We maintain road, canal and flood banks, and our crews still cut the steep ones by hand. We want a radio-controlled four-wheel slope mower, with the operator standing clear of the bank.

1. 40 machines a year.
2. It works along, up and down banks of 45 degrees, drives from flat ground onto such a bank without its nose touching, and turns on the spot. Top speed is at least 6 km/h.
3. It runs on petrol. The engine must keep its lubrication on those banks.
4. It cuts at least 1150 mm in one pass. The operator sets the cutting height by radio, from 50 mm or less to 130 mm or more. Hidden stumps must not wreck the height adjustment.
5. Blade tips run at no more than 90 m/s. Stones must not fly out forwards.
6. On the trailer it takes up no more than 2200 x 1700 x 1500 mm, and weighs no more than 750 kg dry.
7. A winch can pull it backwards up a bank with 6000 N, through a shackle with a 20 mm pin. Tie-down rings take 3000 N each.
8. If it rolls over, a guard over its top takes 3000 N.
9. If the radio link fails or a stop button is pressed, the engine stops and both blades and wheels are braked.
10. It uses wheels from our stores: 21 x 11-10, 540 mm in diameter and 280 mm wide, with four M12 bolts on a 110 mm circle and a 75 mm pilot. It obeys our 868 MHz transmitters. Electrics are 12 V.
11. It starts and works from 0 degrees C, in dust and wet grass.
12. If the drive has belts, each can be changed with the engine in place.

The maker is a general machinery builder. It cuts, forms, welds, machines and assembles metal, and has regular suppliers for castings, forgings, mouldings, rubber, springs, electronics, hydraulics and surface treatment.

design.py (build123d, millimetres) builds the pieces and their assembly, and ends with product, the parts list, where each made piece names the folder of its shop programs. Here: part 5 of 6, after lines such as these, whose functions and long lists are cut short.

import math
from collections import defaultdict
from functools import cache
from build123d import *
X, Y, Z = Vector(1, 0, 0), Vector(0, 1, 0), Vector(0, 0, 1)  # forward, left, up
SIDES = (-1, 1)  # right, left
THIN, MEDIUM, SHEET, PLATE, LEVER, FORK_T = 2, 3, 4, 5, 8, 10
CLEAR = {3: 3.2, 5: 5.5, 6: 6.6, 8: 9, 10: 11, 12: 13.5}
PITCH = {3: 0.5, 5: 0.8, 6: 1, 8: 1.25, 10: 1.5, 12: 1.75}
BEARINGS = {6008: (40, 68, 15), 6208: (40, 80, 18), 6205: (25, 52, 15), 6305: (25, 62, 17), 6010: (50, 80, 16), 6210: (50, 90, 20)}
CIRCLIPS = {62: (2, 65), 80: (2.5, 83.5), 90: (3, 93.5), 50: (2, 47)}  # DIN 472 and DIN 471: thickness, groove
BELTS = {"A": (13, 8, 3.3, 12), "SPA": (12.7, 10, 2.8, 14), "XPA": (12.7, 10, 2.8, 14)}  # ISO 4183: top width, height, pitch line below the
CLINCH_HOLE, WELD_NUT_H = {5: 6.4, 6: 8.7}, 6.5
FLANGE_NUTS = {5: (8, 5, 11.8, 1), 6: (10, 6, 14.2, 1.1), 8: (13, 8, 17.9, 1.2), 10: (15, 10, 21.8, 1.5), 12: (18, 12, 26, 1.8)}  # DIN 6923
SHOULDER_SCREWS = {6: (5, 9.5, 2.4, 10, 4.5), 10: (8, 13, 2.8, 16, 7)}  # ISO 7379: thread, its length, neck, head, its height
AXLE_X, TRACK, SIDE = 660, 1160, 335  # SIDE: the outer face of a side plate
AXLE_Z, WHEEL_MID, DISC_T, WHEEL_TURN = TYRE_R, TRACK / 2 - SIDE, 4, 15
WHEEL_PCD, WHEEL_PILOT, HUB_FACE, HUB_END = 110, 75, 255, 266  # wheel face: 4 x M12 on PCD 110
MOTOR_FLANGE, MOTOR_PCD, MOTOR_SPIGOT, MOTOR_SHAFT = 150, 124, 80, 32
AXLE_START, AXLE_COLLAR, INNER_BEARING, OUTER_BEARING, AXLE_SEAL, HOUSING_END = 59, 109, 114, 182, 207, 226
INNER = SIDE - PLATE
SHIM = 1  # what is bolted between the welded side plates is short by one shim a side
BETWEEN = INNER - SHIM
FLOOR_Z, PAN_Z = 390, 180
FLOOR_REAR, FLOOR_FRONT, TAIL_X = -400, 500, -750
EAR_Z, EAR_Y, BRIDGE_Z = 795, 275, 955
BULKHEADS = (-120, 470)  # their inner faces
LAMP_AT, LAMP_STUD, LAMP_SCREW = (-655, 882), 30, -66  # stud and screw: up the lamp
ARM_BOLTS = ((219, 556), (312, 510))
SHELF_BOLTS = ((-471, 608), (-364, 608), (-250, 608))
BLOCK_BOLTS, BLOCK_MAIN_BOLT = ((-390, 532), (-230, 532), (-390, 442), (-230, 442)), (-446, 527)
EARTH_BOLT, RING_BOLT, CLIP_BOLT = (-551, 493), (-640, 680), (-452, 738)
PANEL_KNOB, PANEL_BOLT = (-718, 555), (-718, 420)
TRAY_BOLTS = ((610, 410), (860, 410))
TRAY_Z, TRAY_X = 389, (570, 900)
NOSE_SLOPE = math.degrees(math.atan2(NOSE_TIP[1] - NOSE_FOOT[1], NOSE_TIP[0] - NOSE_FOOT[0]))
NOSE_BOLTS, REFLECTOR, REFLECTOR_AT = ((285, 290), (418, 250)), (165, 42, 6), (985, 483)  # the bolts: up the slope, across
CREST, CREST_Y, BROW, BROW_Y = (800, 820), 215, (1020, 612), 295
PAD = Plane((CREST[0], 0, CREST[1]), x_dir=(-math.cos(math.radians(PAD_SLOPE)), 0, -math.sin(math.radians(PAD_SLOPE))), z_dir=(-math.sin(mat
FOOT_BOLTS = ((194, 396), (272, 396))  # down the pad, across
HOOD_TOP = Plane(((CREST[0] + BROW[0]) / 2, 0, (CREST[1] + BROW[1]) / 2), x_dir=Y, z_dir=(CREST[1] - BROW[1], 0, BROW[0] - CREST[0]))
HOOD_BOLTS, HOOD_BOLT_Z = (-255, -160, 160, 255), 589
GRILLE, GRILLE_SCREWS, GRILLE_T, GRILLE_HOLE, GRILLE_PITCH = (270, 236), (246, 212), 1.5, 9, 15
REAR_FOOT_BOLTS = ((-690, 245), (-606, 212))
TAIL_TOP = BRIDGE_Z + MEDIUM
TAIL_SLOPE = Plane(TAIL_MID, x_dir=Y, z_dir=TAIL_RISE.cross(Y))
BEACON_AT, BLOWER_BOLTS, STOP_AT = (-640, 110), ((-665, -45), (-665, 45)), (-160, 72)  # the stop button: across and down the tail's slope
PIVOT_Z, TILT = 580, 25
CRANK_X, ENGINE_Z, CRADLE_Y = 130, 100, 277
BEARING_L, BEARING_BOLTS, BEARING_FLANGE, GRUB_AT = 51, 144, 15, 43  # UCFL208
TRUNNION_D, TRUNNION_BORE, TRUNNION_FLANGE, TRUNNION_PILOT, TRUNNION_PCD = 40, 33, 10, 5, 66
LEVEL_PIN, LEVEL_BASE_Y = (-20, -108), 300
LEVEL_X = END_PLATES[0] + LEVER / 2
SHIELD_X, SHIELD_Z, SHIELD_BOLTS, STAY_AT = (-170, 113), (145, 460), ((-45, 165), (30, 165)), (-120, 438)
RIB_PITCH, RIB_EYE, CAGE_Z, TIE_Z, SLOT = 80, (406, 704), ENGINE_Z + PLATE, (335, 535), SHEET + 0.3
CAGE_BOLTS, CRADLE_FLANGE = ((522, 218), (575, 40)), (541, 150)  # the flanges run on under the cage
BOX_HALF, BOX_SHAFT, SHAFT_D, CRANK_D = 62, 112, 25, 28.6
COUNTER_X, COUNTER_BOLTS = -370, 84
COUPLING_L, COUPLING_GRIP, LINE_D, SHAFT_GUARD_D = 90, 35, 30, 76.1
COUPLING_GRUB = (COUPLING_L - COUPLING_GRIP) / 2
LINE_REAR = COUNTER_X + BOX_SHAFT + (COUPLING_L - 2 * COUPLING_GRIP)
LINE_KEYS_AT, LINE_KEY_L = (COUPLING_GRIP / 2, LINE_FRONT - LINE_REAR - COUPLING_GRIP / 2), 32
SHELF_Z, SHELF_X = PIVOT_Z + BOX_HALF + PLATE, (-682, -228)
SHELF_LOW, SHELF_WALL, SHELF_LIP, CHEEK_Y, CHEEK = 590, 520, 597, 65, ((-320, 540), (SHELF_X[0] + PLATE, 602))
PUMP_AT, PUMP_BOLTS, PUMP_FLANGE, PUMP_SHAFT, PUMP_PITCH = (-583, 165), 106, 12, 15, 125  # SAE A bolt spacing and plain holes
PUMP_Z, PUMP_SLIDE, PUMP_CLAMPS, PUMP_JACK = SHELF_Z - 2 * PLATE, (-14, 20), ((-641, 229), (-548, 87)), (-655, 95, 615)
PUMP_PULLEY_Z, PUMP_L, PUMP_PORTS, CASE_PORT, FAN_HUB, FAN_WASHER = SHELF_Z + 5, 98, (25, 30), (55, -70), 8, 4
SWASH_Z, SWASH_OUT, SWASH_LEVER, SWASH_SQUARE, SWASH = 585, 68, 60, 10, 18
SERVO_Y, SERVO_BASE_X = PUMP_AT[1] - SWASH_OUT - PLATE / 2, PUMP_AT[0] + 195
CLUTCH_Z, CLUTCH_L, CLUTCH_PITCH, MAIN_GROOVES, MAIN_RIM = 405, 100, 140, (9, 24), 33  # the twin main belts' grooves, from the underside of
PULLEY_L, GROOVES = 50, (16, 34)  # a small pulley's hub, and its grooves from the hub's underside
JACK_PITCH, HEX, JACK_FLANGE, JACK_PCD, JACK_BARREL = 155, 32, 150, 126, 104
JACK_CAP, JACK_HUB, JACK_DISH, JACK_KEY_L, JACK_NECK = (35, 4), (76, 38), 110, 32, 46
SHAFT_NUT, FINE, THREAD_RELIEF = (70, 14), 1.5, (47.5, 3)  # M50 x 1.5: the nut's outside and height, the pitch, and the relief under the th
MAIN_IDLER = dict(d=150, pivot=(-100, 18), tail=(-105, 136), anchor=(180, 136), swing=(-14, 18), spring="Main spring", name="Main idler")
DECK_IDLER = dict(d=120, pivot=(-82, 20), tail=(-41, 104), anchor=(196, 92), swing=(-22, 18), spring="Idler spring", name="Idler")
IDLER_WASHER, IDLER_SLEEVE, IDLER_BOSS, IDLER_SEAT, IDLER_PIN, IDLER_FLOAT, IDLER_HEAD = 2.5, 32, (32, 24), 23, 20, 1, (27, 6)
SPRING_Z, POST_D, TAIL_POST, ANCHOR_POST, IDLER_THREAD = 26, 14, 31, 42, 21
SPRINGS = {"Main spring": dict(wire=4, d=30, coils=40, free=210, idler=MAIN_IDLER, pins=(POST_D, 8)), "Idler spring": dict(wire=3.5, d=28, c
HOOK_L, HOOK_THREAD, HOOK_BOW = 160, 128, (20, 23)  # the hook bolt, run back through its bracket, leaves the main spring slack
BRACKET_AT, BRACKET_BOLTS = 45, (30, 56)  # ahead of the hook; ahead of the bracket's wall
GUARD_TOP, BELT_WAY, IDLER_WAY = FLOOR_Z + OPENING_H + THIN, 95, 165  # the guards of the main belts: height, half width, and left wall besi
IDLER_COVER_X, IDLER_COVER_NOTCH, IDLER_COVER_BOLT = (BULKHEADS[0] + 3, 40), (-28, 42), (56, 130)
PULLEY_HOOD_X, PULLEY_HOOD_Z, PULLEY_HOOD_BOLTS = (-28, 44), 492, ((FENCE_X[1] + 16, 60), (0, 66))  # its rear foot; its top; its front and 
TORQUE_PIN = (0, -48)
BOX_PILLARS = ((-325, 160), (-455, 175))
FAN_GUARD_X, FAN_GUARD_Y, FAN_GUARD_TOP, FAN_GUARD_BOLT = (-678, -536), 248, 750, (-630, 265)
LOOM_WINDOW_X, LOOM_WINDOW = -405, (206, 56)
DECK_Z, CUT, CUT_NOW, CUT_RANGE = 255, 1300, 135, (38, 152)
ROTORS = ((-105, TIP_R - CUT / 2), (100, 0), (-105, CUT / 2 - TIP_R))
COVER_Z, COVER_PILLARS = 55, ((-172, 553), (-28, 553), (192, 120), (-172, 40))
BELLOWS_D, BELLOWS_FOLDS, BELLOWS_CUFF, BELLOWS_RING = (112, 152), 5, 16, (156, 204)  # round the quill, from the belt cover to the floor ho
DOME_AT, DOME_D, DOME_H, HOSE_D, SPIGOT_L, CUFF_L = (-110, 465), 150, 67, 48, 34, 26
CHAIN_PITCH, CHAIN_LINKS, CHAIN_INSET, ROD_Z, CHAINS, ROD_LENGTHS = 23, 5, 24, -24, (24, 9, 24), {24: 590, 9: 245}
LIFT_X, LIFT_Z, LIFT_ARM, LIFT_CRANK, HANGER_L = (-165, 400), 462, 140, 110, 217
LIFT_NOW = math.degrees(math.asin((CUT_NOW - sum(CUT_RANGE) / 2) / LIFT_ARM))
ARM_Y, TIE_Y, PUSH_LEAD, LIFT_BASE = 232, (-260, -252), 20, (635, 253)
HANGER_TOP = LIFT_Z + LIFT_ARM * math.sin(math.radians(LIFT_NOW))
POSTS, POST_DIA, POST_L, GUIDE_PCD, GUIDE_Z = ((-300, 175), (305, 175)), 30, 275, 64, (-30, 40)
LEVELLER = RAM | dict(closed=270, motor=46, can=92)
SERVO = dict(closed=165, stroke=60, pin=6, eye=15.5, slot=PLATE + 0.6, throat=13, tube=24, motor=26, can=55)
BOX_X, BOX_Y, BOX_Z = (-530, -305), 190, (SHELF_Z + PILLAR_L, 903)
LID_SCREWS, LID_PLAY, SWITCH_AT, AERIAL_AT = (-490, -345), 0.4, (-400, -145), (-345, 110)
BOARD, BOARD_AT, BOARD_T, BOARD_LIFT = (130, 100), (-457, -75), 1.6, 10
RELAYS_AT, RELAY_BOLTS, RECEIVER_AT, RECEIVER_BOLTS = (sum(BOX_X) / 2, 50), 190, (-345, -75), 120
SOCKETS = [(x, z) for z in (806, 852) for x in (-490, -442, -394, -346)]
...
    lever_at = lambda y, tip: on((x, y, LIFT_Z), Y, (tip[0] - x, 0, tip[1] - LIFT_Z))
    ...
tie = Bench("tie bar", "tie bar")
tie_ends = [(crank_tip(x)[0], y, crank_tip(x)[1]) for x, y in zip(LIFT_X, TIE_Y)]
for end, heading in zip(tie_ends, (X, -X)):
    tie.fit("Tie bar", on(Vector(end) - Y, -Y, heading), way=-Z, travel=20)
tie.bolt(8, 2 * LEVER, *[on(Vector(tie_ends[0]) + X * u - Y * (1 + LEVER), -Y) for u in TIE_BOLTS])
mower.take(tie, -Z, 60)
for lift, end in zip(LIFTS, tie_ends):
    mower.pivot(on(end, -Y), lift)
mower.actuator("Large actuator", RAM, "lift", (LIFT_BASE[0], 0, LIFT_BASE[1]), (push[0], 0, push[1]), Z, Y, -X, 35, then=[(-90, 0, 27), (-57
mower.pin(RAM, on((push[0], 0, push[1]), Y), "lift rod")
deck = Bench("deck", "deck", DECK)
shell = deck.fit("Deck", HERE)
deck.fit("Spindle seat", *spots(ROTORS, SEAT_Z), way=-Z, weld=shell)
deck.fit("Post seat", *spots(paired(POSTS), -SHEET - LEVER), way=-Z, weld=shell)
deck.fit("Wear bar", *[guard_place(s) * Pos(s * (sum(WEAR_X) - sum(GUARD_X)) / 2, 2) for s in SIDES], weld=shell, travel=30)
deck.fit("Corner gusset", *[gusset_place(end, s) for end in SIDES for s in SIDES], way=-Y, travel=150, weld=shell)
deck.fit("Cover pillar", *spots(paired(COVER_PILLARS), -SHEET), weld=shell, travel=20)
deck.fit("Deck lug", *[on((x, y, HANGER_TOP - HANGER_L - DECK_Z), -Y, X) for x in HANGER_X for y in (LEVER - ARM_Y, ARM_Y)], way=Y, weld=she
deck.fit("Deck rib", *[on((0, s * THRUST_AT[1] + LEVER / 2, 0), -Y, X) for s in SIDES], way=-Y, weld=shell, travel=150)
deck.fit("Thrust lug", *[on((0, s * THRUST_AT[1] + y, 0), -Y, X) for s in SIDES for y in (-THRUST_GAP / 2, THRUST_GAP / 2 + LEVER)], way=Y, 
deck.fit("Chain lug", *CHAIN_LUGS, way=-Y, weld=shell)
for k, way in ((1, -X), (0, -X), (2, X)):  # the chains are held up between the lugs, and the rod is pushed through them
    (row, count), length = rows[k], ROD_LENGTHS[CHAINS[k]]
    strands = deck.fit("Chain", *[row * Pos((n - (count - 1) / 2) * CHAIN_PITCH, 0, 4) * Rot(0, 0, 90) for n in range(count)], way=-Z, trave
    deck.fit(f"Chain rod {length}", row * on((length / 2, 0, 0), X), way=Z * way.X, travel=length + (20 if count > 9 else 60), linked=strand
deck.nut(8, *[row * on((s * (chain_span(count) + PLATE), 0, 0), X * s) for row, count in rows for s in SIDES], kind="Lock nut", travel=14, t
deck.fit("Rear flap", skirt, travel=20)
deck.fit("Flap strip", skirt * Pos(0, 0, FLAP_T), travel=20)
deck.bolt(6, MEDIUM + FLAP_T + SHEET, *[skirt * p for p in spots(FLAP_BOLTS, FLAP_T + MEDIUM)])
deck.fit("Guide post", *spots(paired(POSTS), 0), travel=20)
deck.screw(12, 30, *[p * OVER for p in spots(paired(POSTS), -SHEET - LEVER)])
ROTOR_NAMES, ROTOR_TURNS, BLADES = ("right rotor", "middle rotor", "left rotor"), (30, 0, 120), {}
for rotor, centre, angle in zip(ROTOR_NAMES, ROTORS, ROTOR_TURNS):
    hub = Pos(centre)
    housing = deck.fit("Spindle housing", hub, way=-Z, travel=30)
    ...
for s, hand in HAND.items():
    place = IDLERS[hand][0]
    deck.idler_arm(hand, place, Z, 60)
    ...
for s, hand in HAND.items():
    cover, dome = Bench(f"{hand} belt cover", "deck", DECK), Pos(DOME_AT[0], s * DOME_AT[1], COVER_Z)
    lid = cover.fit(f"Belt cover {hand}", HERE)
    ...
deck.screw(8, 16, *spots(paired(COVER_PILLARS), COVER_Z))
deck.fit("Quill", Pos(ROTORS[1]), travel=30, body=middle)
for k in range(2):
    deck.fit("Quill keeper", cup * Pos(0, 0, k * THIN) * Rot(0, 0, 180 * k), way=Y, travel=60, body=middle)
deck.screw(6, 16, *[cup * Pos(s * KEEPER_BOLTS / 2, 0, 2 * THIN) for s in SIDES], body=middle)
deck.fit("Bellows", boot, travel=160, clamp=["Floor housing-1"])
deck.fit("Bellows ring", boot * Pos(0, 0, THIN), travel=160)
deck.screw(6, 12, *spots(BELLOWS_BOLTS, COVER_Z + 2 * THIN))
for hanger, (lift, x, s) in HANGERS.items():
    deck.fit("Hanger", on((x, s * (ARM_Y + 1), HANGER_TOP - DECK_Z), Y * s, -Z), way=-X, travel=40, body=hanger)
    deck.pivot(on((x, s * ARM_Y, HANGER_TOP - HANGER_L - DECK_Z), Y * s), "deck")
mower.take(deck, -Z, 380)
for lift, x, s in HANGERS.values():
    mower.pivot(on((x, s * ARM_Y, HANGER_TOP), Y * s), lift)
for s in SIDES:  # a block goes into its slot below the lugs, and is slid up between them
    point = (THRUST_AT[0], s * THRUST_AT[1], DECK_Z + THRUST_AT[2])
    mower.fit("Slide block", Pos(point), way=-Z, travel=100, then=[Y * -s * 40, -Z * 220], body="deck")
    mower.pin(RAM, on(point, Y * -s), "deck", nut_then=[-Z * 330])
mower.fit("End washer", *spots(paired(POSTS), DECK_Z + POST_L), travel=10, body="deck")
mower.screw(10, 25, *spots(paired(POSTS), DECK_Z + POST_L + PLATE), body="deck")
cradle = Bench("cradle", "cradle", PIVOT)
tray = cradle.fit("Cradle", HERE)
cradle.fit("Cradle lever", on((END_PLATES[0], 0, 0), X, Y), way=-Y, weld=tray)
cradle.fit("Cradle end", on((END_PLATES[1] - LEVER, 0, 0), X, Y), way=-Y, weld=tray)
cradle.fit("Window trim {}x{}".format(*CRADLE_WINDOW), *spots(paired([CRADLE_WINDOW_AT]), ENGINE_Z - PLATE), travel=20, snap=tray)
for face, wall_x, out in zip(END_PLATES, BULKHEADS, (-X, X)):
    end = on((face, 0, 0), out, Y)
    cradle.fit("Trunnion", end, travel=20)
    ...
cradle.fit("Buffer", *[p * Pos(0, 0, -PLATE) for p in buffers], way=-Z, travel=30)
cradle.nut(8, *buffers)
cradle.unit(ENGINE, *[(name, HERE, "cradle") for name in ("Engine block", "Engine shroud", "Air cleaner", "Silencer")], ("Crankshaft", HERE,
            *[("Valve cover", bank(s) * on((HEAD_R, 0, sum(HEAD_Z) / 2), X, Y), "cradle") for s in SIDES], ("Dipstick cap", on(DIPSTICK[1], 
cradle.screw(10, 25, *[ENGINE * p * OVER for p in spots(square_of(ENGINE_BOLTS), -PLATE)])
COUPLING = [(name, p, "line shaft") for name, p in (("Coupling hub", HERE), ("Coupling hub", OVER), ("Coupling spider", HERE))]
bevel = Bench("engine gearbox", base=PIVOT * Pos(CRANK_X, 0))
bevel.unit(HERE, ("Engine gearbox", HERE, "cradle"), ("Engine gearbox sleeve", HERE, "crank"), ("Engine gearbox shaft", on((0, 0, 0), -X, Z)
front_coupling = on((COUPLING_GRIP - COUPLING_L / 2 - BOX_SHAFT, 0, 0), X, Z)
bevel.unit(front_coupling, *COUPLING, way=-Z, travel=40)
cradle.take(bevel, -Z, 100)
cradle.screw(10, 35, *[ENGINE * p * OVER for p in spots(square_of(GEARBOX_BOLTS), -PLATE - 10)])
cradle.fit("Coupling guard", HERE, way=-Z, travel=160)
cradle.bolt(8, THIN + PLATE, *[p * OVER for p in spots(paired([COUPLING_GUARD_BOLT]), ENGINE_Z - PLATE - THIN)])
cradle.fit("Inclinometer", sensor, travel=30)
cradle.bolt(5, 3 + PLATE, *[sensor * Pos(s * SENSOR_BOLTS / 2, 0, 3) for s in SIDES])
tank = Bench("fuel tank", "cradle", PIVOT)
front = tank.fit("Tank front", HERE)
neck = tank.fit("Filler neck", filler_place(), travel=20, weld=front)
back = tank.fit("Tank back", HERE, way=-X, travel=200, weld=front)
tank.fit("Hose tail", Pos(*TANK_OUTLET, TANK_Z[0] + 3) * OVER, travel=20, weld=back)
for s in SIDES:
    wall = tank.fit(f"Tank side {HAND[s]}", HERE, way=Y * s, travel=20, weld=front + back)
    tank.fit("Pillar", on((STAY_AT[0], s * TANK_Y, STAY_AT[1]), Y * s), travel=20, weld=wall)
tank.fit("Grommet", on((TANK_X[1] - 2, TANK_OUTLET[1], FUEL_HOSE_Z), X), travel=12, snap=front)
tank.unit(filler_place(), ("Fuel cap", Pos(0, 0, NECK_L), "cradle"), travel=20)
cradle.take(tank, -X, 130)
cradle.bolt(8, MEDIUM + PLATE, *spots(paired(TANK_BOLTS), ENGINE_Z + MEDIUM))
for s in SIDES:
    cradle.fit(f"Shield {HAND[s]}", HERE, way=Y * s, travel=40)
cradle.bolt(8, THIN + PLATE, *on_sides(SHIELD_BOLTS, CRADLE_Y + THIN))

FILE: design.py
cradle.screw(8, 16, *on_sides([STAY_AT], CRADLE_Y + THIN))
cage = Bench("cage", "cradle", PIVOT)
foot, ribs = cage.fit("Cage foot", Pos(0, 0, ENGINE_Z)), []
for name, ranks in (("Side rib", (-3, 3)), ("Tall rib", (-2, -1, 0)), ("Short rib", (1, 2))):
    ribs += cage.fit(name, *[on((0, k * RIB_PITCH + SHEET / 2, 0), -Y, X) for k in ranks], way=Y, travel=20, weld=foot)
for name, z in zip(("Lower tie", "Upper tie"), TIE_Z):
    cage.fit(name, Pos(0, 0, z), way=-X, travel=150, weld=ribs)
cradle.take(cage, X, 260)
cradle.bolt(8, 2 * PLATE, *spots(paired(CAGE_BOLTS), CAGE_Z))
LEVEL_TIP = (LEVEL_X, LEVEL_PIN[0], PIVOT_Z + LEVEL_PIN[1])
mower.actuator("Level actuator", LEVELLER, "level", (LEVEL_X, LEVEL_BASE_Y, LEVEL_TIP[2]), LEVEL_TIP, Z, X, X, 150, pin_then=[Z * 300], nut_then=[-Y * 380, X * 40, Z * 300])
mower.take(cradle, Z, 300)
for x, out in zip(BULKHEADS, (-X, X)):
    mower.bolt(12, PLATE + BEARING_FLANGE, *[on(Vector(x, s * BEARING_BOLTS / 2, PIVOT_Z) + out * PLATE, out) for s in SIDES], then=[Z * 40])
mower.pin(LEVELLER, on(LEVEL_TIP, X), "level rod", then=[-Y * 283, X * 40, Z * 150])

# ---- Line shaft and drive shelf
line = Bench("line shaft", "line shaft", on((LINE_REAR, 0, PIVOT_Z), X, Z))
line.fit("Line shaft", HERE)
line.fit(f"Key 8x7x{LINE_KEY_L}", *[key_place(SHAFT_D, z) for z in LINE_KEYS_AT], travel=12)
rear_coupling = Pos(0, 0, COUPLING_GRIP - COUPLING_L / 2)
line.unit(rear_coupling, *COUPLING, way=-Z, travel=45)
line.grub(rear_coupling)
mower.take(line, -X, 260)
mower.grub(bevel.base * front_coupling * OVER)
shelf = Bench("drive shelf")
plate = shelf.fit("Shelf", HERE)
shelf.fit("Pillar", *spots(paired(BOX_PILLARS), SHELF_Z), travel=20, weld=plate)
shelf.fit("Shelf cheek", *[on((0, y, 0), -Y, X) for y in (-CHEEK_Y, CHEEK_Y + PLATE)], way=-Y, travel=130, weld=plate)
shelf.fit("Shaft guard", on((SHELF_X[1] - PLATE, 0, PIVOT_Z), X), travel=20, weld=plate)
shelf.fit("Weld nut M8", *[p * OVER for p in spots(paired([FAN_GUARD_BOLT]), SHELF_Z - PLATE)], travel=20, weld=plate)
shelf.fit("Window trim {}x{}".format(*LOOM_WINDOW), Pos(LOOM_WINDOW_X, LOOM_Y, SHELF_Z - PLATE), travel=20, snap=plate)
COUNTER, CLUTCH = Pos(COUNTER_X, 0, PIVOT_Z), Pos(COUNTER_X, 0, CLUTCH_Z)
shelf.unit(COUNTER, ("Counter gearbox", HERE, "frame"), ("Countershaft", HERE, "countershaft"), ("Counter gearbox shaft", on((0, 0, 0), X, Z), "line shaft"), way=-Z, travel=140)
shelf.screw(10, 20, *[COUNTER * p for p in spots(square_of(COUNTER_BOLTS), SHELF_Z - PIVOT_Z)])
shelf.fit("Counter pulley", Pos(COUNTER_X, 0, PUMP_PULLEY_Z), body="countershaft", travel=60)
for s in SIDES:
    x, y, pump, swash = PUMP_AT[0], s * PUMP_AT[1], f"{HAND[s]} pump", f"{HAND[s]} swash"
    flange, lever, low = on((x, y, PUMP_Z), Z, X * s), on((x, y - s * SWASH_OUT, SWASH_Z), -Y * s, X * s), SWASH_Z - SWASH_LEVER
    clamps, jack = spots([(u, s * v) for u, v in PUMP_CLAMPS], PUMP_Z), on((PUMP_JACK[0] + PLATE, s * PUMP_JACK[1], PUMP_JACK[2]), X, Y)
    slide = Bench(f"{pump} slide")
    carrier = slide.fit(f"Pump plate {HAND[s]}", HERE)
    slide.fit("Servo lug", on((SERVO_BASE_X, s * SERVO_Y + PLATE / 2, low), -Y, X), way=-Y, travel=20, weld=carrier)
    slide.fit("Weld nut M8", *[p * OVER for p in clamps], jack, travel=20, weld=carrier)
    slide.unit(flange, ("Pump", HERE, "frame"), ("Pump shaft", HERE, pump), ("Swash shaft", flange.inverse() * lever, swash), way=-Z, travel=90)
    for k in SIDES:  # a nut goes in from the side, between the pump's flange and its body
        ear = flange * Pos(0, k * PUMP_BOLTS / 2)
        slide.nut(10, ear * Pos(0, 0, -PUMP_FLANGE) * OVER, way=-Y * k, travel=30)
        slide.screw(10, 30, ear * Pos(0, 0, PLATE))
    slide.fit("Swash lever", lever, travel=15, body=swash)
    slide.screw(6, 12, lever * Pos(0, 0, PLATE), body=swash)
    slide.actuator("Small actuator", SERVO, swash, (SERVO_BASE_X, s * SERVO_Y, low), (x, s * SERVO_Y, low), -Z, Y * s, X, 30)
    slide.pin(SERVO, on((x, s * SERVO_Y, low), Y * s), f"{swash} rod")
    shelf.take(slide, -Z, 130)
    shelf.screw(8, 20, *[p * Pos(0, 0, 2 * PLATE) for p in clamps])
    seat, top = flange * Pos(0, 0, PUMP_PULLEY_Z - PUMP_Z), Pos(0, 0, PULLEY_L)
    shelf.fit("Pump pulley", seat * top * OVER if s > 0 else seat, way=-Z * s, travel=70, body=pump)
    shelf.lay("Pump belt", on((COUNTER_X, 0, PUMP_PULLEY_Z + GROOVES[s > 0]), Z, (x - COUNTER_X, y, 0)))
    shelf.screw(8, 45, jack * Pos(0, 0, SHELF_X[0] - jack.position.X) * OVER)  # the jack screw draws the plate back
    shelf.fit("Fan", seat * top, travel=20, body=pump)
    shelf.fit("Fan washer", seat * top * Pos(0, 0, FAN_HUB), travel=30, body=pump)
    shelf.screw(6, 16, seat * top * Pos(0, 0, FAN_HUB + FAN_WASHER), body=pump)
shelf.fit("Torque screw", COUNTER * Pos(*TORQUE_PIN, -BOX_HALF) * OVER, travel=22)
shelf.unit(CLUTCH, ("Clutch coil", HERE, "frame"), ("Clutch rotor", HERE, "countershaft"), way=-Z, travel=120)
for end in (CLUTCH * OVER, Pos(COUNTER_X, 0, PUMP_PULLEY_Z + PULLEY_L)):
    shelf.fit("End washer", end, travel=10, body="countershaft")
    shelf.screw(10, 25, end * Pos(0, 0, PLATE), body="countershaft")
shelf.fit("Belt guard", HERE, travel=135)
shelf.bolt(8, THIN + PLATE, *spots(paired([BELT_GUARD_BOLT]), SHELF_Z + THIN))
shelf.fit("Fan guard", HERE, way=-X, travel=160)
shelf.screw(8, 16, *spots(paired([FAN_GUARD_BOLT]), SHELF_Z + THIN))
for s in SIDES:
    mower.fit(f"Valve block {HAND[s]}", HERE, way=Z, travel=200)
mower.screw(8, 20, *on_sides(BLOCK_BOLTS))
mower.screw(12, 25, *on_sides([BLOCK_MAIN_BOLT]))
mower.take(shelf, -X, 560)
mower.shim(SHELF_BOLTS, -Z)
mower.bolt(8, 2 * PLATE + SHIM, *on_sides(SHELF_BOLTS), then=[-Z * 38, -X * 560])
mower.bolt(8, PLATE, *on_sides([EARTH_BOLT]))

# ---- Main belts, idler and their covers. They come last, through the gap between the left side plate and the cradle, and leave that way for service.
for z in MAIN_GROOVES:
    mower.lay("Main belt", Pos(0, 0, CLUTCH_Z + z))
mower.idler("main", MAIN_IDLER_PLACE, pulley_path=(Vector(100, 122), X * 48, Z * 190, Y * 300), spring_path=(X * 190, Z * 195, Y * 300),
            screw_then=(Z * 9, -Y * 250, X * 130, Z * 140, -Y * 300), post_then=(Z * 170, X * 70, Y * 300))
HOOK, OUT = FLOOR * Pos(HOOK_AT), [Y * 300]
mower.fit("Spring bracket", HOOK * Pos(BRACKET_AT, 0), travel=200, then=OUT)
mower.screw(8, 20, *spots(FLOOR_NUTS[1:], FLOOR_Z + PLATE), then=[Z * 200, *OUT])
draw = Bench("hook bolt", base=HOOK * Pos(0, 0, SPRING_Z))
draw.fit("Hook bolt", HERE)
draw.nut(8, on((BRACKET_AT, 0, 0), -X), way=-Z, travel=HOOK_L)
draw.nut(8, on((BRACKET_AT + PLATE, 0, 0), X), travel=HOOK_L)
mower.take(draw, Z, 195, then=OUT)
guard = Bench("idler cover")
roof = guard.fit("Idler cover", HERE)
guard.fit("Clinch nut M6", *[p * OVER for p in spots(paired(PULLEY_HOOD_BOLTS[1:]), GUARD_TOP)], travel=8, press=roof)
mower.take(guard, X, 88, then=[Z * 58, Y * 158, X * 97, Z * 140, *OUT])
mower.screw(8, 16, Pos(*IDLER_COVER_BOLT, FLOOR_Z + THIN), then=[Z * 205, *OUT])
mower.fit("Pulley hood", HERE, way=Y, travel=185, then=[Z * 145, *OUT])
mower.screw(8, 16, *spots(paired(PULLEY_HOOD_BOLTS[:1]), COVER_TOP), then=[Y * 210, Z * 150, *OUT])
mower.screw(6, 10, *spots(paired(PULLEY_HOOD_BOLTS[1:]), COVER_TOP + THIN), then=[Y * 216, Z * 150, *OUT])

# ---- The suction's Y piece goes in from behind, once clutch and main belts are in; the screws of its branches' clips lie underneath
wye = mower.fit("Y piece", wye_place(), way=-X, travel=420, clamp=[f"P clip {WYE_D}-1"])
mower.fit(f"Hose cuff {SUCTION_BORE}", wye_place() * wye_leg(0) * Pos(0, 0, -CUFF_L), travel=30, then=[Z * 42, -X * 470], clamp=wye)
mower.fit(f"Hose cuff {BRANCH_BORE}", *[wye_place() * wye_leg(s) * Pos(0, 0, -CUFF_L) * Rot(0, 0, 180) for s in SIDES], travel=30, clamp=wye)

# ---- Oil tank and battery
stores = Bench("tray")
stores.fit("Tray", HERE)
OIL = Pos(OIL_TANK_X, 0, TRAY_Z)
stores.unit(OIL, ("Oil tank", HERE, "frame"), ("Oil cap", Pos(*OIL_CAP_AT, OIL_TANK[2] + 24), "frame"), travel=20)
stores.screw(8, 16, *[OIL * p * OVER for p in spots(square_of(*OIL_TANK_BOLTS), -SHEET)])
CELLS = Pos(*BATTERY_AT, TRAY_Z)
stores.fit("Battery", CELLS, travel=20)
stores.fit("Battery strap", CELLS, travel=190)
stores.bolt(8, THIN + SHEET, *[CELLS * Pos(0, s * STRAP_BOLTS / 2, THIN) for s in SIDES])
POLES = [CELLS * Pos(TERMINAL_AT[0], s * TERMINAL_AT[1], BATTERY[2] - 22) * Rot(0, 0, angle) for s, angle in zip(SIDES, (90, 0))]
for name, pole in zip(("Plus terminal", "Minus terminal"), POLES):
    stores.fit(name, pole, travel=30, clamp=["Battery-1"])
mower.take(stores, Z, 95, then=[X * 60, Z * 200])
mower.shim(TRAY_BOLTS, Z)
mower.bolt(8, PLATE + SHIM + SHEET, *on_sides(TRAY_BOLTS))

# ---- Control box
box = Bench("control box")
case, box_floor = box.fit("Control box", HERE), BOX_Z[0] + THIN
box.fit("Clinch nut M5", *[p * OVER for p in spots(MODULE_BOLTS, BOX_Z[0])], *[p * OVER for p in on_sides([(x, LID_SCREW_Z) for x in LID_SCREWS], BOX_Y - THIN)], travel=8, press=case)
box.fit("Standoff", *spots(BOARD_POSTS, BOX_Z[0]), way=-Z, travel=15, press=case)
mower.take(box, Z, 220)
mower.screw(8, 16, *spots(paired(BOX_PILLARS), box_floor))
mower.fit("Board", Pos(*BOARD_AT, BOX_Z[0] + BOARD_LIFT), travel=140)
mower.fit("Board screw", *spots(BOARD_POSTS, BOX_Z[0] + BOARD_LIFT + BOARD_T), travel=12)
mower.fit("Relay module", Pos(*RELAYS_AT, box_floor), travel=140)
mower.fit("Receiver", Pos(*RECEIVER_AT, box_floor) * Rot(0, 0, 90), travel=140)
mower.screw(5, 10, *spots(MODULE_BOLTS, box_floor + 3))
for (x, z), (code, (d, _)) in zip(SOCKETS, SOCKET_KINDS.items()):
    socket = on((x, BOX_Y, z), Y, X)
    mower.fit(f"Socket {code}", socket, travel=30)
    mower.fit(f"Panel nut M{d}", socket * Pos(0, 0, -THIN) * OVER, travel=26)
top = Bench("box lid")
lid = top.fit("Box lid", HERE)
top.fit("Lid gasket", Pos(0, 0, LID_Z - THIN), way=-Z, travel=35, glue=lid)
switch, aerial = spots((SWITCH_AT, AERIAL_AT), LID_Z)
top.unit(switch, ("Main switch", HERE, "frame"), ("Main switch key", HERE, "frame"), travel=55)
top.fit("Aerial", aerial, travel=20)
for d, place in ((22, switch), (12, aerial)):
    top.fit(f"Panel nut M{d}", place * Pos(0, 0, -THIN) * OVER, travel=50)
mower.take(top, Z, 70)
mower.screw(5, 10, *on_sides([(x, LID_SCREW_Z) for x in LID_SCREWS], BOX_Y + LID_OVER))

# ---- Lamps, covers, hoop and wheels
for s in SIDES:
    ear = Location(ear_plane(s))
    mower.fit("Tail lamp", ear, travel=25)
    mower.nut(5, ear * Pos(LAMP_STUD, 0, -PLATE) * OVER)
    mower.bolt(5, 3 + PLATE, ear * Pos(LAMP_SCREW, 0, 3))
    ring = on((RING_BOLT[0], s * SIDE, RING_BOLT[1]), Y * s, (-0.5, 0, -1))
    mower.fit("Lashing ring", ring, travel=30)
    mower.nut(10, ring * Pos(0, 0, -PLATE) * OVER)
    clip = hose_clip_place(s)
    mower.fit("Hose clip", clip, travel=30)
    mower.bolt(6, 3 + PLATE, clip * Pos(0, 0, 3))
    mower.fit("Reflector", on((REFLECTOR_AT[0], s * SIDE, REFLECTOR_AT[1]), Y * s, X.rotate(Axis.Y, -NOSE_SLOPE)), travel=20, glue=[f"Side plate {HAND[s]}-1"])
    mower.fit(f"Arm {HAND[s]}", HERE, way=Y * s, travel=30)
mower.bolt(10, 2 * PLATE, *on_sides(ARM_BOLTS, SIDE + PLATE))
panel = Bench("rear panel")
sheet = panel.fit("Rear panel", HERE)
panel.fit("Clinch nut M6", *[p * OVER for p in on_sides([PANEL_KNOB, PANEL_BOLT], BETWEEN - THIN)], travel=8, press=sheet)
horn = on((TAIL_X + THIN, *HORN_AT), X)
panel.fit("Horn", horn, travel=20)
panel.nut(8, horn * Pos(0, 0, -THIN) * OVER)
mower.take(panel, -X, 80)
mower.shim([PANEL_KNOB, PANEL_BOLT], -X, 60)
mower.screw(6, 16, *on_sides([PANEL_BOLT]))
mower.fit("Star knob", *on_sides([PANEL_KNOB]), travel=22)
tail = Bench("tail")
tail.fit("Tail cover", HERE)
beacon = Pos(*BEACON_AT, TAIL_TOP)
tail.fit("Beacon", beacon, travel=25)
tail.nut(10, beacon * Pos(0, 0, -MEDIUM) * OVER)
STOP = Location(TAIL_SLOPE) * Pos(STOP_AT)
tail.unit(STOP, ("Stop button", HERE, "frame"), ("Stop button head", HERE, "frame"), travel=55)
tail.fit("Panel nut M22", STOP * Pos(0, 0, -MEDIUM) * OVER, travel=50)
blower = tail.fit("Blower", HERE, way=X, travel=200)
tail.screw(8, 16, *spots(BLOWER_BOLTS, TAIL_TOP))
ends = manifold_line()
tail.fit("Hose cuff", *[on(a, a - b) * Pos(0, 0, -CUFF_L) for a, b in ((ends[0], ends[1]), (ends[-1], ends[-2]))], travel=35, clamp=blower)
mower.take(tail, Z, 280)
hood = Bench("hood")
hood.fit("Hood", HERE)
hood.fit("Grille", Location(HOOD_TOP), travel=10)
COOLER = Location(HOOD_TOP) * Pos(0, 0, -THIN)
hood.fit("Oil cooler", COOLER, way=-Z, travel=20)
hood.screw(6, 16, *[Location(HOOD_TOP) * p for p in spots(square_of(*GRILLE_SCREWS), GRILLE_T)])
mower.take(hood, (1, 0, 1), 200)
mower.screw(8, 16, *[on((BROW[0], y, HOOD_BOLT_Z), X) for y in HOOD_BOLTS])
hoop = Bench("hoop")
pipe, flipped = hoop.fit("Hoop", HERE), Pos(0, 0, PLATE) * OVER
for s in SIDES:
    socket = hoop.fit("Hoop socket", Location(socket_plane(s)), way=-Z, travel=45, weld=pipe)
    hoop.fit("Front foot", Location(PAD) * (flipped if s > 0 else HERE), way=Z * s, travel=20, weld=socket)
    strut = hoop.fit("Strut", Location(strut_plane(s)), way=-Z, travel=40, weld=pipe)
    hoop.fit("Rear foot", Pos(0, 0, TAIL_TOP) * (flipped if s < 0 else HERE), way=-Z * s, travel=20, weld=strut)
hoop.fit("Foot tie", Pos(0, 0, TAIL_TOP), way=-Z, travel=20, weld=["Rear foot-1", "Rear foot-2"])
mower.take(hoop, Z, 620)
mower.bolt(8, 2 * PLATE + THIN, *[on(pad(down, y, PLATE), PAD.z_dir) for down, y in paired(FOOT_BOLTS)])
mower.screw(8, 25, *spots(paired(REAR_FOOT_BOLTS), TAIL_TOP + PLATE))
for wheel, (x, s) in WHEELS.items():
    hub = on((x, s * SIDE, AXLE_Z), Y * s, X) * Rot(0, 0, WHEEL_TURN)
    middle = hub * Pos(0, 0, WHEEL_MID)
    mower.unit(middle, ("Rim", HERE, wheel), ("Tyre", middle.inverse() * on(middle.position, Y, X), wheel), travel=180)
    mower.screw(12, 20, *[hub * p for p in spots(ring_of(WHEEL_PCD), HUB_FACE + DISC_T)], body=wheel)


# ======== What each piece is ========

BLACK, YELLOW, ZINC = "#303135 paint", "#e6d530 paint", "zinc steel"
S235, S355, C45, ALUMINIUM, BRONZE = "mild steel S235", "structural steel S355", "steel C45", "aluminium 6061-T6", "phosphor bronze"
handed = lambda *names: [f"{name} {hand}" for name in names for hand in HAND.values()]
MADE = [
    (S355, BLACK, ["Floor", "Bulkhead", "Rear pan", "Nose", "Tow lug", "Tow gusset", "Lift lug", "Level lug", *handed("Side plate", "Arm"), "Tray", "Cradle", "Cradle lever", "Cradle end",
                   "Cage foot", "Side rib", "Tall rib", "Short rib", "Lower tie", "Upper tie", "Shelf", "Servo lug", "Deck", "Spindle seat", "Post seat", "Deck lug", "Chain lug",
                   "Lift tube", "Lift arm", "Tie crank", "Push crank", "Tie bar", "Carrier bar", "Cross tube", "Shelf cheek", *handed("Pump plate"), "Corner gusset",
                   "Thrust plate", "Thrust lug", "Deck rib"]),
    (S235, BLACK, [*handed("Tank side", "Shield"), "Hood", "Tail cover", "Rear panel", "Battery strap", "Tank front", "Tank back", "Pillar", "Fan guard", "Belt guard",
                   "Cover pillar", *handed("Belt cover"), "Dome wall", "Dome lid", "Hose spigot", "Control box", "Box lid", "Belt tunnel", "Idler cover", "Pulley hood", "Shaft guard", "Coupling guard", "Belt fence"]),
    (S355, YELLOW, ["Hoop", "Hoop socket", "Strut", "Front foot", "Rear foot", "Foot tie"]),
    (S235, ZINC, ["Grille", "Hub washer", "End washer", "Swash lever", "Shim", "Quill keeper", "Flap strip", "Bellows ring"]),
    (S355, ZINC, ["Hanger", "Idler arm", "Idler boss", "Float link", "Lift axle", "Main idler arm", "Spring bracket"]),
    (S355, "bright steel", ["Guide post", "Axle spacer", "Floor spacer", "Spindle spacer"]),
    (C45, ZINC, ["Hub", "Rotor hub", "Trunnion", "Idler pin", "Floor pulley", "Middle pulley", "Outer pulley"]),
    (C45, "blackened steel", ["Line shaft", "Middle spindle", "Outer spindle", "Floor sleeve"]),
    ("alloy steel 42CrMo4", "blackened steel", ["Axle", "Drive sleeve", "Quill", "Blade bush"]),
    ("wear steel 450 HB", BLACK, ["Wear bar", "Blade"]),
    (BRONZE, "bronze", ["Slide block"]),
    (ALUMINIUM, "black anodised aluminium", ["Axle housing"]),
    (ALUMINIUM, "aluminium", ["Spindle housing", "Floor housing", "Guide", "Counter pulley", "Pump pulley"]),
    ("spring steel", ZINC, list(SPRINGS)),
    ("rubber NR", "black rubber", ["Rear flap"]),
    ("FR4", "green plastic", ["Board"]),
    (S355, BLACK, ["Axle beam"]),
]


def thread(male, d, a, b, pitch=None):
    return {"male": male, "d": d, "pitch": pitch or PITCH[d], "from": xyz(a), "to": xyz(b)}


def stud(d, length, x=0, start=0, pitch=None):
    return thread(True, d, (x, 0, -start), (x, 0, -length), pitch)


def taps(d, points, z0, z1):
    return [thread(False, d, (x, y, z0), (x, y, z1)) for x, y in points]


def bought(name, material, finish, grams, threads=(), **more):
    return {"bought": name, "material": material, "finish": finish, "grams": round(grams, 1), **({"threads": list(threads)} if threads else {}), **more}


def steel(name, shape, finish=ZINC, threads=(), material="steel"):
    return bought(name, material, finish, shape.volume * 7.85e-3, threads)


def sold_belt(section, wheels):
    """Classical belts are sold by the inch of their inside length, wedge belts by their pitch length."""
    (top, high, above, _), length = BELTS[section], belt_line(wheels).length
    size = {"A": f"inside length {round((length - 2 * math.pi * (high - above)) / 25.4) * 25.4:.0f}, aramid cord", "SPA": f"wrapped, pitch length {length:.0f}, aramid cord, one of a matched pair", "XPA": f"cogged, pitch length {length:.0f}"}[section]
    return bought(f"V-belt {section}, {top} x {high}, {size}", "rubber", "black rubber", 0.11 * length, flexible=True)

def standard_parts():
    parts = {}
    for name in at:
        kind, _, size = name.rpartition(" ")
        numbers = [int(n) for n in size.lstrip("M").split("x") if n.isdigit()]
        if kind == "Bolt":
            d, length = numbers
            parts[name] = steel(f"hex flange bolt M{d} x {length}, class 8.8, zinc plated, with locking patch, DIN 6921", make_bolt(d, length), threads=[stud(d, length, start=PITCH[d])], material="steel, class 8.8")
        elif kind == "Nut":
            parts[name] = steel(f"serrated flange nut {size}, class 8, zinc plated, DIN 6923", make_nut(*numbers), threads=taps(*numbers, [(0, 0)], 0, FLANGE_NUTS[numbers[0]][1]))
        elif kind == "Weld nut":
            parts[name] = steel(f"square weld nut {size}, DIN 928", make_weld_nut(*numbers), BLACK, taps(*numbers, [(0, 0)], 0, WELD_NUT_H), "mild steel")
        elif kind in ("Lock nut", "Jam nut", "Clinch nut"):
            parts[name] = {"bought": {"Lock nut": "ISO7040", "Jam nut": "ISO4035", "Clinch nut": "CLINCH"}[kind] + f" {size}"}
        elif kind == "Shoulder screw":
            d, long, neck = SHOULDER_SCREWS[numbers[0]][:3]
            parts[name] = steel(f"shoulder screw {numbers[0]} x {numbers[1]}, M{d}, ISO 7379, 12.9", make_shoulder_screw(*numbers), "blackened steel", [stud(d, long, start=neck)], "alloy steel 12.9")
        elif kind == "Key":
            parts[name] = bought(f"parallel key DIN6885 A {size.replace('x', ' x ')}, steel C45", C45, "bright steel", math.prod(numbers) * 7.3e-3)
        elif kind == "Circlip":
            (t, groove_d), d = CIRCLIPS[numbers[0]], numbers[0]
            parts[name] = steel(f"{'bore circlip DIN 472' if groove_d > d else 'shaft circlip DIN 471'} {d} x {t}, plain ends", make_circlip(d), "blackened spring steel", material="spring steel")
        elif kind == "Spring post":
            parts[name] = steel(f"spacer sleeve {POST_D} x 8.4 x {size}, zinc plated", make_spring_post(*numbers))
        elif kind == "Clip spacer":
            parts[name] = steel(f"spacer sleeve 12 x 6.4 x {size}, zinc plated", make_washer(6.4, 12, *numbers))
        elif kind == "P clip":
            parts[name] = bought(f"rubber-lined P clip {size} x 15, DIN 3016", "steel", ZINC, 0.64 * numbers[0])
        elif kind == "Socket":
            d, pins = SOCKET_KINDS[size]
            parts[name] = bought(f"sealed bulkhead connector {d}, {pins}, key code {size}, with plug", "pa6", "black plastic", {24: 45, 36: 130}[d], [stud(d, 12, pitch=FINE)])
        elif kind == "Window trim":
            parts[name] = bought(f"continuous grommet strip for {PLATE} sheet, {2 * sum(numbers)} long", "rubber EPDM", "black rubber", make_window_trim(*numbers).volume * 1.2e-3)
        elif kind == "Chain rod":
            parts[name] = {"bought": f"ROD M8x{size}"}
        elif kind == "Panel nut":
            parts[name] = bought(f"panel nut {size} x 1.5", "pa6", "black plastic", 4, [thread(False, *numbers, (0, 0, 0), (0, 0, 5), 1.5)])
    for number, sizes in BEARINGS.items():
        for ring, shape in (("inner", make_inner_ring(number)), ("outer", make_outer_ring(number))):
            parts[f"Bearing {number} {ring}"] = bought(f"deep groove ball bearing {number}-2RS, {' x '.join(map(str, sizes))}", "bearing steel 100Cr6", "bright steel", shape.volume * 5.5e-3)
    return parts


def bought_units():
    engine = "air-cooled V-twin petrol motor 999 cc, 25 kW, upright shaft 28.6, with 12 V starter, 50 A alternator with regulator, electric throttle actuator, choke solenoid, canister air cleaner and silencer"
    motor = "orbital hydraulic wheel motor 315 cc, 365 N m, 490 peak, with spring-applied brake on a port of its own, shaft 32"
    pump = "variable axial piston pump 12 cc, closed circuit, with relief valves and charge pump 2.5 cc, inlet G 3/4, shaft 15"
    upper, lower = "bevel gearbox 1:1, 30 kW, hollow input 28.6, shaft 25", "bevel gearbox 1:1, 30 kW, through shaft, input 25"
    clutch, coupling = "electromagnetic blade clutch-brake 12 V 7 A, 271 N m, bore 28.6, two-groove SPA pulley 140", "jaw coupling size 28, steel hubs, bores 25 keyed and tapped for grub screws, spider 64 Shore D, 200 N m, 400 peak"
    ram = "electric linear actuator 12 V 10 A, 3000 N, 12 mm/s, stroke 100, self-locking, with potentiometer and end switches"
    leveller = "electric linear actuator 12 V 18 A, 6000 N, 10 mm/s, stroke 100, self-locking, with potentiometer and end switches"
    servo = "electric linear actuator 12 V 3 A, 300 N, 40 mm/s, stroke 60, self-locking, with potentiometer and end switches"
    wheel, bearing = "pneumatic wheel 21 x 11-10 with lug tread, steel rim 4 x PCD 110", "self-aligning two-bolt flange bearing, bore 40, bolt centres 144"
    idler, tank = "flat idler pulley {d} x 37 with sealed ball bearing, bore 8", "hydraulic oil tank for 7 l, with return filter, sealed filler cap, and breather on a central air dome"
    filler, stop = "weld-on filler neck 40 with cap and rollover vent", "latching emergency stop switch, red mushroom 40, for a 22 hole, 2 NC 10 A"
    valves = "hydraulic valve block with flow divider, counterbalance valves, brake shuttle and 12 V 1.2 A unloading valve that vents the brakes"
    switch = "key switch, off and on, for a 22 hole, 10 A"
    block_taps = lambda s: [thread(False, d, (x, s * INNER, z), (x, s * (INNER - 24), z)) for (x, z), d in [*[(p, 8) for p in BLOCK_BOLTS], (BLOCK_MAIN_BOLT, 12)]]
    origin, seat, low, fan = [(0, 0)], PUMP_PULLEY_Z + PULLEY_L - 2, CLUTCH_Z + 3 - PIVOT_Z, PUMP_PULLEY_Z + PULLEY_L + FAN_HUB - 1 - PUMP_Z
    return {
        "Tyre": bought(wheel, "rubber", "#38393c rubber", 9000), "Rim": bought(wheel, "steel", "#141416 paint", 4800),
        "Wheel motor": bought(motor, "cast iron", "black paint", 12700, taps(10, ring_of(MOTOR_PCD, 4, 0), -PLATE, -PLATE - 15)), "Wheel motor shaft": bought(motor, "steel", "bright steel", 900),
        "Engine block": bought(engine, "aluminium", "#55585c paint", 36000, taps(10, ENGINE_HOLES, 0, 26)), "Crankshaft": bought(engine, "steel", "#222224 paint", 16500),
        "Engine shroud": bought(engine, "pa6", "#34353a plastic", 2500), "Air cleaner": bought(engine, "pa6", "#232427 plastic", 2400), "Silencer": bought(engine, "stainless steel", "#4a4744 paint", 4800),
        "Valve cover": bought(engine, "aluminium", "aluminium", 400), "Dipstick cap": bought(engine, "pa6", "#e6d530 plastic", 20),
        "Engine gearbox": bought(upper, "aluminium", "black paint", 4600), "Engine gearbox sleeve": bought(upper, "steel", "bright steel", 720), "Engine gearbox shaft": bought(upper, "steel", "bright steel", 670),
        "Counter gearbox": bought(lower, "aluminium", "black paint", 3800, taps(10, square_of(COUNTER_BOLTS), BOX_HALF, BOX_HALF - 16) + taps(10, [TORQUE_PIN], -BOX_HALF, 20 - BOX_HALF)),
        "Countershaft": bought(lower, "steel", "bright steel", 1930, taps(10, origin, seat - PIVOT_Z, seat - PIVOT_Z - 24) + taps(10, origin, low, low + 24)), "Counter gearbox shaft": bought(lower, "steel", "bright steel", 670),
        "Coupling hub": bought(coupling, "steel", "blackened steel", 870, [thread(False, 8, (0, SHAFT_D / 2, COUPLING_GRUB), (0, 32, COUPLING_GRUB))]), "Coupling spider": bought(coupling, "TPU", "green plastic", 40),
        "Clutch rotor": bought(clutch, "steel", ZINC, 4600), "Clutch coil": bought(clutch, "steel", "black paint", 1700), "Torque screw": {"bought": "ISO4762 M10x16"},
        "Pump": bought(pump, "aluminium", "aluminium", 3350),
        "Pump shaft": bought(pump, "steel", "bright steel", 180, taps(6, origin, fan, fan - 16)), "Swash shaft": bought(pump, "steel", "bright steel", 70, taps(6, origin, PLATE - 0.5, PLATE - 14.5)),
        "Fan": bought("pump cooling impeller 150, 8 blades, on a keyed steel hub, bore 15", "pa6 on a steel hub", "white plastic", 110), "Fan washer": steel("shaft end washer 6.6 x 22 x 4", make_washer(CLEAR[6], 22, FAN_WASHER)),
        **{f"Valve block {hand}": bought(valves, "aluminium", "aluminium", 7000, block_taps(s)) for s, hand in HAND.items()},
        "Oil tank": bought(tank, "aluminium", "#8b8d90 paint", 3800, taps(8, square_of(*OIL_TANK_BOLTS), 0, 16)), "Oil cap": bought(tank, "pa6", "#e6d530 plastic", 50),
        "Oil cooler": bought("oil cooler 2 kW with thermostat and blower 12 V 36 W", "aluminium", "#1c1c1e paint", 2900, taps(6, square_of(*GRILLE_SCREWS), 0, -16)),
        "Large actuator": bought(ram, "aluminium and zinc", "black paint", 1500), "Large actuator rod": bought(ram, "stainless steel", "chrome", 500),
        "Level actuator": bought(leveller, "aluminium and zinc", "black paint", 2300), "Level actuator rod": bought(leveller, "stainless steel", "chrome", 600),
        "Small actuator": bought(servo, "aluminium and zinc", "black paint", 420), "Small actuator rod": bought(servo, "stainless steel", "chrome", 110),
        "Pivot bearing": bought(bearing, "cast iron", "black paint", 1321), "Pivot bearing insert": bought(bearing, "bearing steel 100Cr6", "bright steel", 279, [thread(False, 8, (TRUNNION_D / 2, 0, GRUB_AT), (25.9, 0, GRUB_AT))]), "Grub screw": {"bought": "ISO4026 M8x8"},
        **{f"{size['name']} pulley": bought(idler.format(**size), "steel", ZINC, grams) for size, grams in ((MAIN_IDLER, 850), (DECK_IDLER, 600))},
        **{f"{size['name']} sleeve": bought(idler.format(**size), "steel", "bright steel", 60) for size in (MAIN_IDLER, DECK_IDLER)},
        "Hook bolt": steel(f"forged hook bolt M8 x {HOOK_L}, zinc plated", make_hook_bolt(), threads=[thread(True, 8, (HOOK_L - HOOK_THREAD, 0, 0), (HOOK_L, 0, 0))]),
        "Shaft nut": steel("self-locking slotted shaft nut M50 x 1.5, zinc plated", make_shaft_nut(), threads=[thread(False, 50, (0, 0, 0), (0, 0, SHAFT_NUT[1]), FINE)]),
        "Bellows": bought("round bellows {} x {}, closed 25, open 160, with flange, a cuff of {} and its worm-drive clip".format(*BELLOWS_D, JACK_BARREL), "fabric coated with rubber CR", "black rubber", 220),
        "Thrust washer": steel("wide washer 10.5 x 30 x 2.5, 300 HV, DIN 9021", make_washer(10.5, 30, IDLER_WASHER)),
        "Main belt": sold_belt("SPA", MAIN_WHEELS), "Deck belt": sold_belt("A", DECK_WHEELS), "Pump belt": sold_belt("XPA", PUMP_WHEELS),
        "Blade screw": {"bought": "ISO10642 M12x40"}, "Sleeve cap": bought("bore end cap {} x {}, nbr on steel".format(*JACK_CAP), "rubber NBR", "black rubber", 8),
        "Reflector": bought("self-adhesive reflector {} x {}, white".format(*REFLECTOR), "acrylic", "white plastic", 40),
        "Axle seal": bought("rotary shaft seal 50 x 80 x 8, type AS, nbr", "rubber NBR", "black rubber", 42),
        "Bush 30": steel("wrapped composite bush 30 x 34 x 30", make_bush(30, 34), "bronze"), "Bush 20": steel("wrapped composite bush 20 x 23 x 20", make_bush(20, 23), "bronze"),
        "Chain": steel(f"link chain DIN5685-A 6 x 24, {CHAIN_LINKS} links, 225 kg, zinc-plated", make_chain(), material="mild steel"),
        "Grease nipple": steel("cone-head lubricating nipple M6", make_grease_nipple(), threads=[stud(6, 5.5)]),
        "Buffer": bought("rubber buffer 30 x 20 M8, one stud 20 mm", "rubber bonded to steel", "black rubber", 35, [stud(8, -20)]),
        "Star knob": bought("star knob 32, M6x16 stud, DIN 6336", "pa6 on a steel stud", "#e6c820 plastic", 16, [stud(6, 16)]),
        "Lashing ring": steel("lashing ring M10, 500 daN", make_lashing_ring(), threads=[stud(10, 20)]),
        "Filler neck": steel(filler, make_filler_neck(), BLACK, material="mild steel"), "Fuel cap": bought(filler, "aluminium", "aluminium", 110), "Hose tail": steel("weld-in hose tail 8", make_hose_tail(), material="mild steel"),
        "Grommet": bought("cable grommet, bore 10, for a 20 hole in 2 sheet", "rubber NBR", "black rubber", 4),
        "Edge trim": bought(f"self-gripping edge clip strip for {PLATE} sheet", "rubber EPDM", "black rubber", 12),
        "Hose cuff": bought("hose cuff 48 with worm-drive clip", "stainless steel", "stainless steel", 45), "Hose clip": bought("stand-off pipe clip 52", "steel", ZINC, 125),
        "Y piece": bought(f"reducing Y hose connector {SUCTION_BORE} x {BRANCH_BORE} x {BRANCH_BORE}, for oil", "aluminium", "aluminium", make_y_piece().volume * 2.7e-3),
        **{f"Hose cuff {bore}": bought(f"hose cuff {bore} with worm-drive clip", "stainless steel", "stainless steel", grams) for bore, grams in ((SUCTION_BORE, 32), (BRANCH_BORE, 28))},
        "Blower": bought("radial blower 12 V 40 W with inlet filter and twin outlet 48", "pa6", "#232427 plastic", 2600, taps(8, BLOWER_BOLTS, BRIDGE_Z, BRIDGE_Z - 18)),
        "Battery": bought("sealed lead battery 12 V 44 Ah, case LB1", "PP and lead", "#1c1c1e plastic", 11500),
        "Plus terminal": bought("battery clamp, plus, with cover, starter stud and a second stud behind a 60 A fuse", "brass", "red plastic", 90), "Minus terminal": bought("battery clamp, minus, with cover", "brass", "black plastic", 70),
        "Relay module": bought("fuse and relay module 12 V, 11 relays of 30 A", "pa6", "black plastic", 750), "Receiver": bought("radio receiver 12 V, 868 MHz, serial output, with safety relay", "pa6", "grey plastic", 220),
        "Inclinometer": bought("inclinometer 5 V, 60 degrees, analogue output, IP67", "aluminium", "black paint", 90),
        "Stop button": bought(stop, "pa6", "black plastic", 45, [stud(22, 13, pitch=1.5)]), "Stop button head": bought(stop, "pa6", "red plastic", 14),
        "Main switch": bought(switch, "pa6", "black plastic", 45, [stud(22, 13, pitch=1.5)]), "Main switch key": bought(switch, "pa6", "black plastic", 10),
        "Aerial": bought("stub aerial 868 MHz, M12 foot", "pa6", "black plastic", 25, [stud(12, 10, pitch=1.5)]),
        "Lid gasket": bought("self-adhesive sealing strip 8 x 6", "foam EPDM", "black rubber", 12),
        "Standoff": {"bought": f"STANDOFF M3x{BOARD_LIFT}"}, "Board screw": {"bought": "ISO4762 M3x8"},
        "Tail lamp": bought("LED tail lamp 12 V 1 W, red, with an M5 stud and a foot for a screw", "PC", "#c8302c plastic", 70, [stud(5, 14, LAMP_STUD)]),
        "Beacon": bought("LED flashing beacon 12 V 3 W, amber, hollow M10 stud", "PC", "#b5622a plastic", 80, [stud(10, 18)]),
        "Horn": bought("disc horn 12 V 3 A, M8 stud", "steel", "black paint", 230, [stud(8, 14)]),
    }


# ======== How it moves ========


def hinge(name, parent, point, axis, span=None, **more):
    return {"name": name, "type": "hinge", "on": parent, "moves": name, "at": xyz(point), "axis": xyz(axis), **({"range": [round(v, 1) for v in span]} if span else {}), **more}


def loop(a, b, point, axis):
    return {"between": [a, b], "at": xyz(point), "axis": xyz(axis)}


def belted(follows, drive, wheel, driver, belt_copy, **more):
    return {"follows": follows, "drive": drive, "between": [wheel, driver], "belt": belt_copy, **more}


def mechanism():
    swing = math.degrees(math.asin((CUT_RANGE[1] - CUT_RANGE[0]) / 2 / LIFT_ARM))
    lift_span, wide = (-swing - LIFT_NOW - 1, swing - LIFT_NOW + 1), (-40, 40)
    joints = [hinge(name, "frame", (x, s * (SIDE + OUTER_BEARING), AXLE_Z), Y) for name, (x, s) in WHEELS.items()]
    joints += [
        hinge("cradle", "frame", (BULKHEADS[0] + BEARING_L / 2, 0, PIVOT_Z), X, (-TILT, TILT)),
        hinge("crank", "cradle", (CRANK_X, 0, PIVOT_Z + ENGINE_Z), -Z),
        hinge("line shaft", "frame", (COUNTER_X + BOX_HALF, 0, PIVOT_Z), -X),
        hinge("countershaft", "frame", (COUNTER_X, 0, PIVOT_Z), -Z),
        hinge("floor pulley", "frame", (*ROTORS[1], FLOOR_Z), -Z),
        {"name": "deck", "type": "slide", "on": "frame", "moves": "deck", "at": [*POSTS[0], FLOOR_Z], "axis": xyz(Z), "range": [h - CUT_NOW for h in CUT_RANGE]},
        *[hinge(name, "deck", (*centre, DECK_Z), -Z) for name, centre in zip(ROTOR_NAMES, ROTORS)],
        *[hinge(name, rotor, point, Z, holds_by="load") for name, (rotor, point) in BLADES.items()],
        *[hinge(name, "frame", (x, 0, LIFT_Z), Y, lift_span) for name, x in zip(LIFTS, LIFT_X)],
        hinge("tie bar", LIFTS[0], tie_ends[0], Y, (-lift_span[1], -lift_span[0])),
        *[hinge(name, lift, (x, s * ARM_Y, HANGER_TOP), Y, (-12, 48)) for name, (lift, x, s) in HANGERS.items()],
    ]
    loops = [loop("tie bar", LIFTS[1], tie_ends[1], Y), *[loop(name, "deck", (x, s * ARM_Y, HANGER_TOP - HANGER_L), Y) for name, (_, x, s) in HANGERS.items()]]
    couples = [
        # As the cradle leans, the line shaft turns by that angle too
        {"follows": "line shaft", "drive": "crank", "ratio": 1, "between": ["Engine gearbox shaft-1", "Engine gearbox sleeve-1"], "unit": True},
        {"follows": "countershaft", "drive": "line shaft", "ratio": 1, "between": ["Countershaft-1", "Counter gearbox shaft-1"], "unit": True},
        belted("floor pulley", "countershaft", "Floor pulley-1", "Clutch rotor-1", "Main belt-1"),
        {"follows": "middle rotor", "drive": "floor pulley", "ratio": 1, "between": ["Quill-1", "Floor sleeve-1"]},
    ]
    drives = [{"joint": name, "by": [f"Wheel motor-{k}", f"Wheel motor shaft-{k}"], "rated": 365, "peak": 490, "speed": 384, "brake": True} for k, name in enumerate(WHEELS, 1)]
    drives += [
        {"joint": "crank", "by": ["Engine block-1", "Crankshaft-1"], "rated": 66, "peak": 75, "speed": 21600},
        {"joint": "cradle", "by": actuators["level"][3], "rated": 510, "peak": 660, "speed": 5, "brake": True},
        {"joint": "deck", "by": actuators["lift"][3], "rated": 2280, "peak": 2380, "speed": 15, "brake": True},
    ]
    worked = {"level": ("cradle", X), "lift": (LIFTS[1], Y)}
    for k, (s, hand) in enumerate(HAND.items(), 1):
        joints += [hinge(f"{hand} pump", "frame", (PUMP_AT[0], s * PUMP_AT[1], PUMP_Z - 15), -Z), hinge(f"{hand} swash", "frame", (PUMP_AT[0], s * (PUMP_AT[1] - 45), SWASH_Z), Y, (-SWASH, SWASH))]
        couples += [belted(f"{hand} pump", "countershaft", f"Pump pulley-{k}", "Counter pulley-1", f"Pump belt-{k}"), belted(f"{hand} rotor", "middle rotor", f"Outer pulley-{k}", "Middle pulley-1", f"Deck belt-{k}")]
        drives.append({"joint": f"{hand} swash", "by": actuators[f"{hand} swash"][3], "rated": 17, "peak": 18, "speed": 38, "brake": True})
        worked[f"{hand} swash"] = (f"{hand} swash", Y)
    for name, (base, tip, size, _) in actuators.items():
        (lever, axis), out = worked[name], math.dist(base, tip) - size["closed"]
        joints += [hinge(f"{name} actuator", "frame", base, axis, (-8, 8)),
                   {"name": f"{name} rod", "type": "slide", "on": f"{name} actuator", "moves": f"{name} rod", "at": xyz(tip), "axis": xyz((Vector(tip) - Vector(base)).normalized()), "range": [round(-out, 1), round(size["stroke"] - out, 1)]}]
        loops.append(loop(f"{name} rod", lever, tip, axis))
    springs, bends = [], []
    runs = {"main": ("countershaft", "Clutch rotor-1", "Main belt-2"), "right": ("middle rotor", "Middle pulley-1", "Deck belt-1"), "left": ("middle rotor", "Middle pulley-1", "Deck belt-2")}
    for name, (place, body, wheel, spring, ends) in idlers.items():
        point, arm, (drive, driver, belt_copy) = lambda x, y, z=IDLER_WASHER: xyz((place * Pos(x, y, z)).position), f"{name} idler arm", runs[name]
        _, hand, size = IDLERS[name]
        joints += [hinge(arm, body, point(*idler_points(name)[0]), Z * hand, size["swing"], holds_by=[wheel, belt_copy]), hinge(f"{name} idler", arm, point(0, 0, SPRING_Z), -Z)]
        couples.append(belted(f"{name} idler", drive, wheel, driver, belt_copy, crossed=True))
        springs.append({"copy": spring, "from": [arm, ends[0]], "to": [body, ends[1]]})
        bends.append([belt_copy, wheel])
    bends.append(["Main belt-1", idlers["main"][2]])
    return {"joints": joints, "loops": loops, "couples": couples, "drives": drives, "springs": springs, "bends": bends, "slings": [["Bellows-1", "frame", "deck"]]}




def run(d, finish, *corners):
    """A hose or cable along corner points, bent to 3.2 diameters where there is room. A body's name holds for the corners after it."""
    body, held = "frame", []
    for corner in corners:
        if isinstance(corner, str):
            body = corner
        else:
            held.append((body, Vector(corner)))
    ways = [(b - a).normalized() for (_, a), (_, b) in zip(held, held[1:])]
    through = [[held[0][0], xyz(held[0][1]), xyz(ways[0])]]
    for (body, p), before, after in zip(held[1:], ways, ways[1:]):
        back = 3.2 * d * math.tan(math.radians(before.get_angle(after)) / 2)
        for point, way in ((p - before * back, before), (p + after * back, after)):
            if (point - Vector(through[-1][1])).dot(way) > 2:
                through.append([body, xyz(point), xyz(way)])
    if (held[-1][1] - Vector(through[-1][1])).dot(ways[-1]) < 2:
        through.pop()
    return {"d": d, "finish": finish, "through": through + [[held[-1][0], xyz(held[-1][1]), xyz(ways[-1])]]}


RUBBER, SHEATH, RED = "black rubber", "black plastic", "red plastic"


def air_hoses():
    ends, dome = manifold_line(), DECK_Z + COVER_Z + DOME_H + MEDIUM + SPIGOT_L
    for s, (a, b) in zip((1, -1), ((ends[0], ends[1]), (ends[-1], ends[-2]))):
        clip = hose_clip_place(s) * Pos(0, CLIP_REACH, CLIP_OUT)
        yield {"d": HOSE_D, "finish": "#3a3b3e rubber", "through": [
            ["frame", xyz(a), xyz((a - b).normalized())], ["frame", xyz(clip.position), way_of(clip, X * -s)], ["frame", [-205, s * 430, 756], [0.96, s * 0.16, -0.24]],
            ["deck", [-70, s * 468, 610], [0, s * 0.05, -1]], ["deck", [DOME_AT[0], s * DOME_AT[1], dome], [0, 0, -1]]]}


def in_way(name, u, v, *along):
    """Corners at each x along a way on the floor, u to the left of its middle and v above it."""
    y, z = way_middle(name)
    return [(x, y + u, z + v) for x in along]
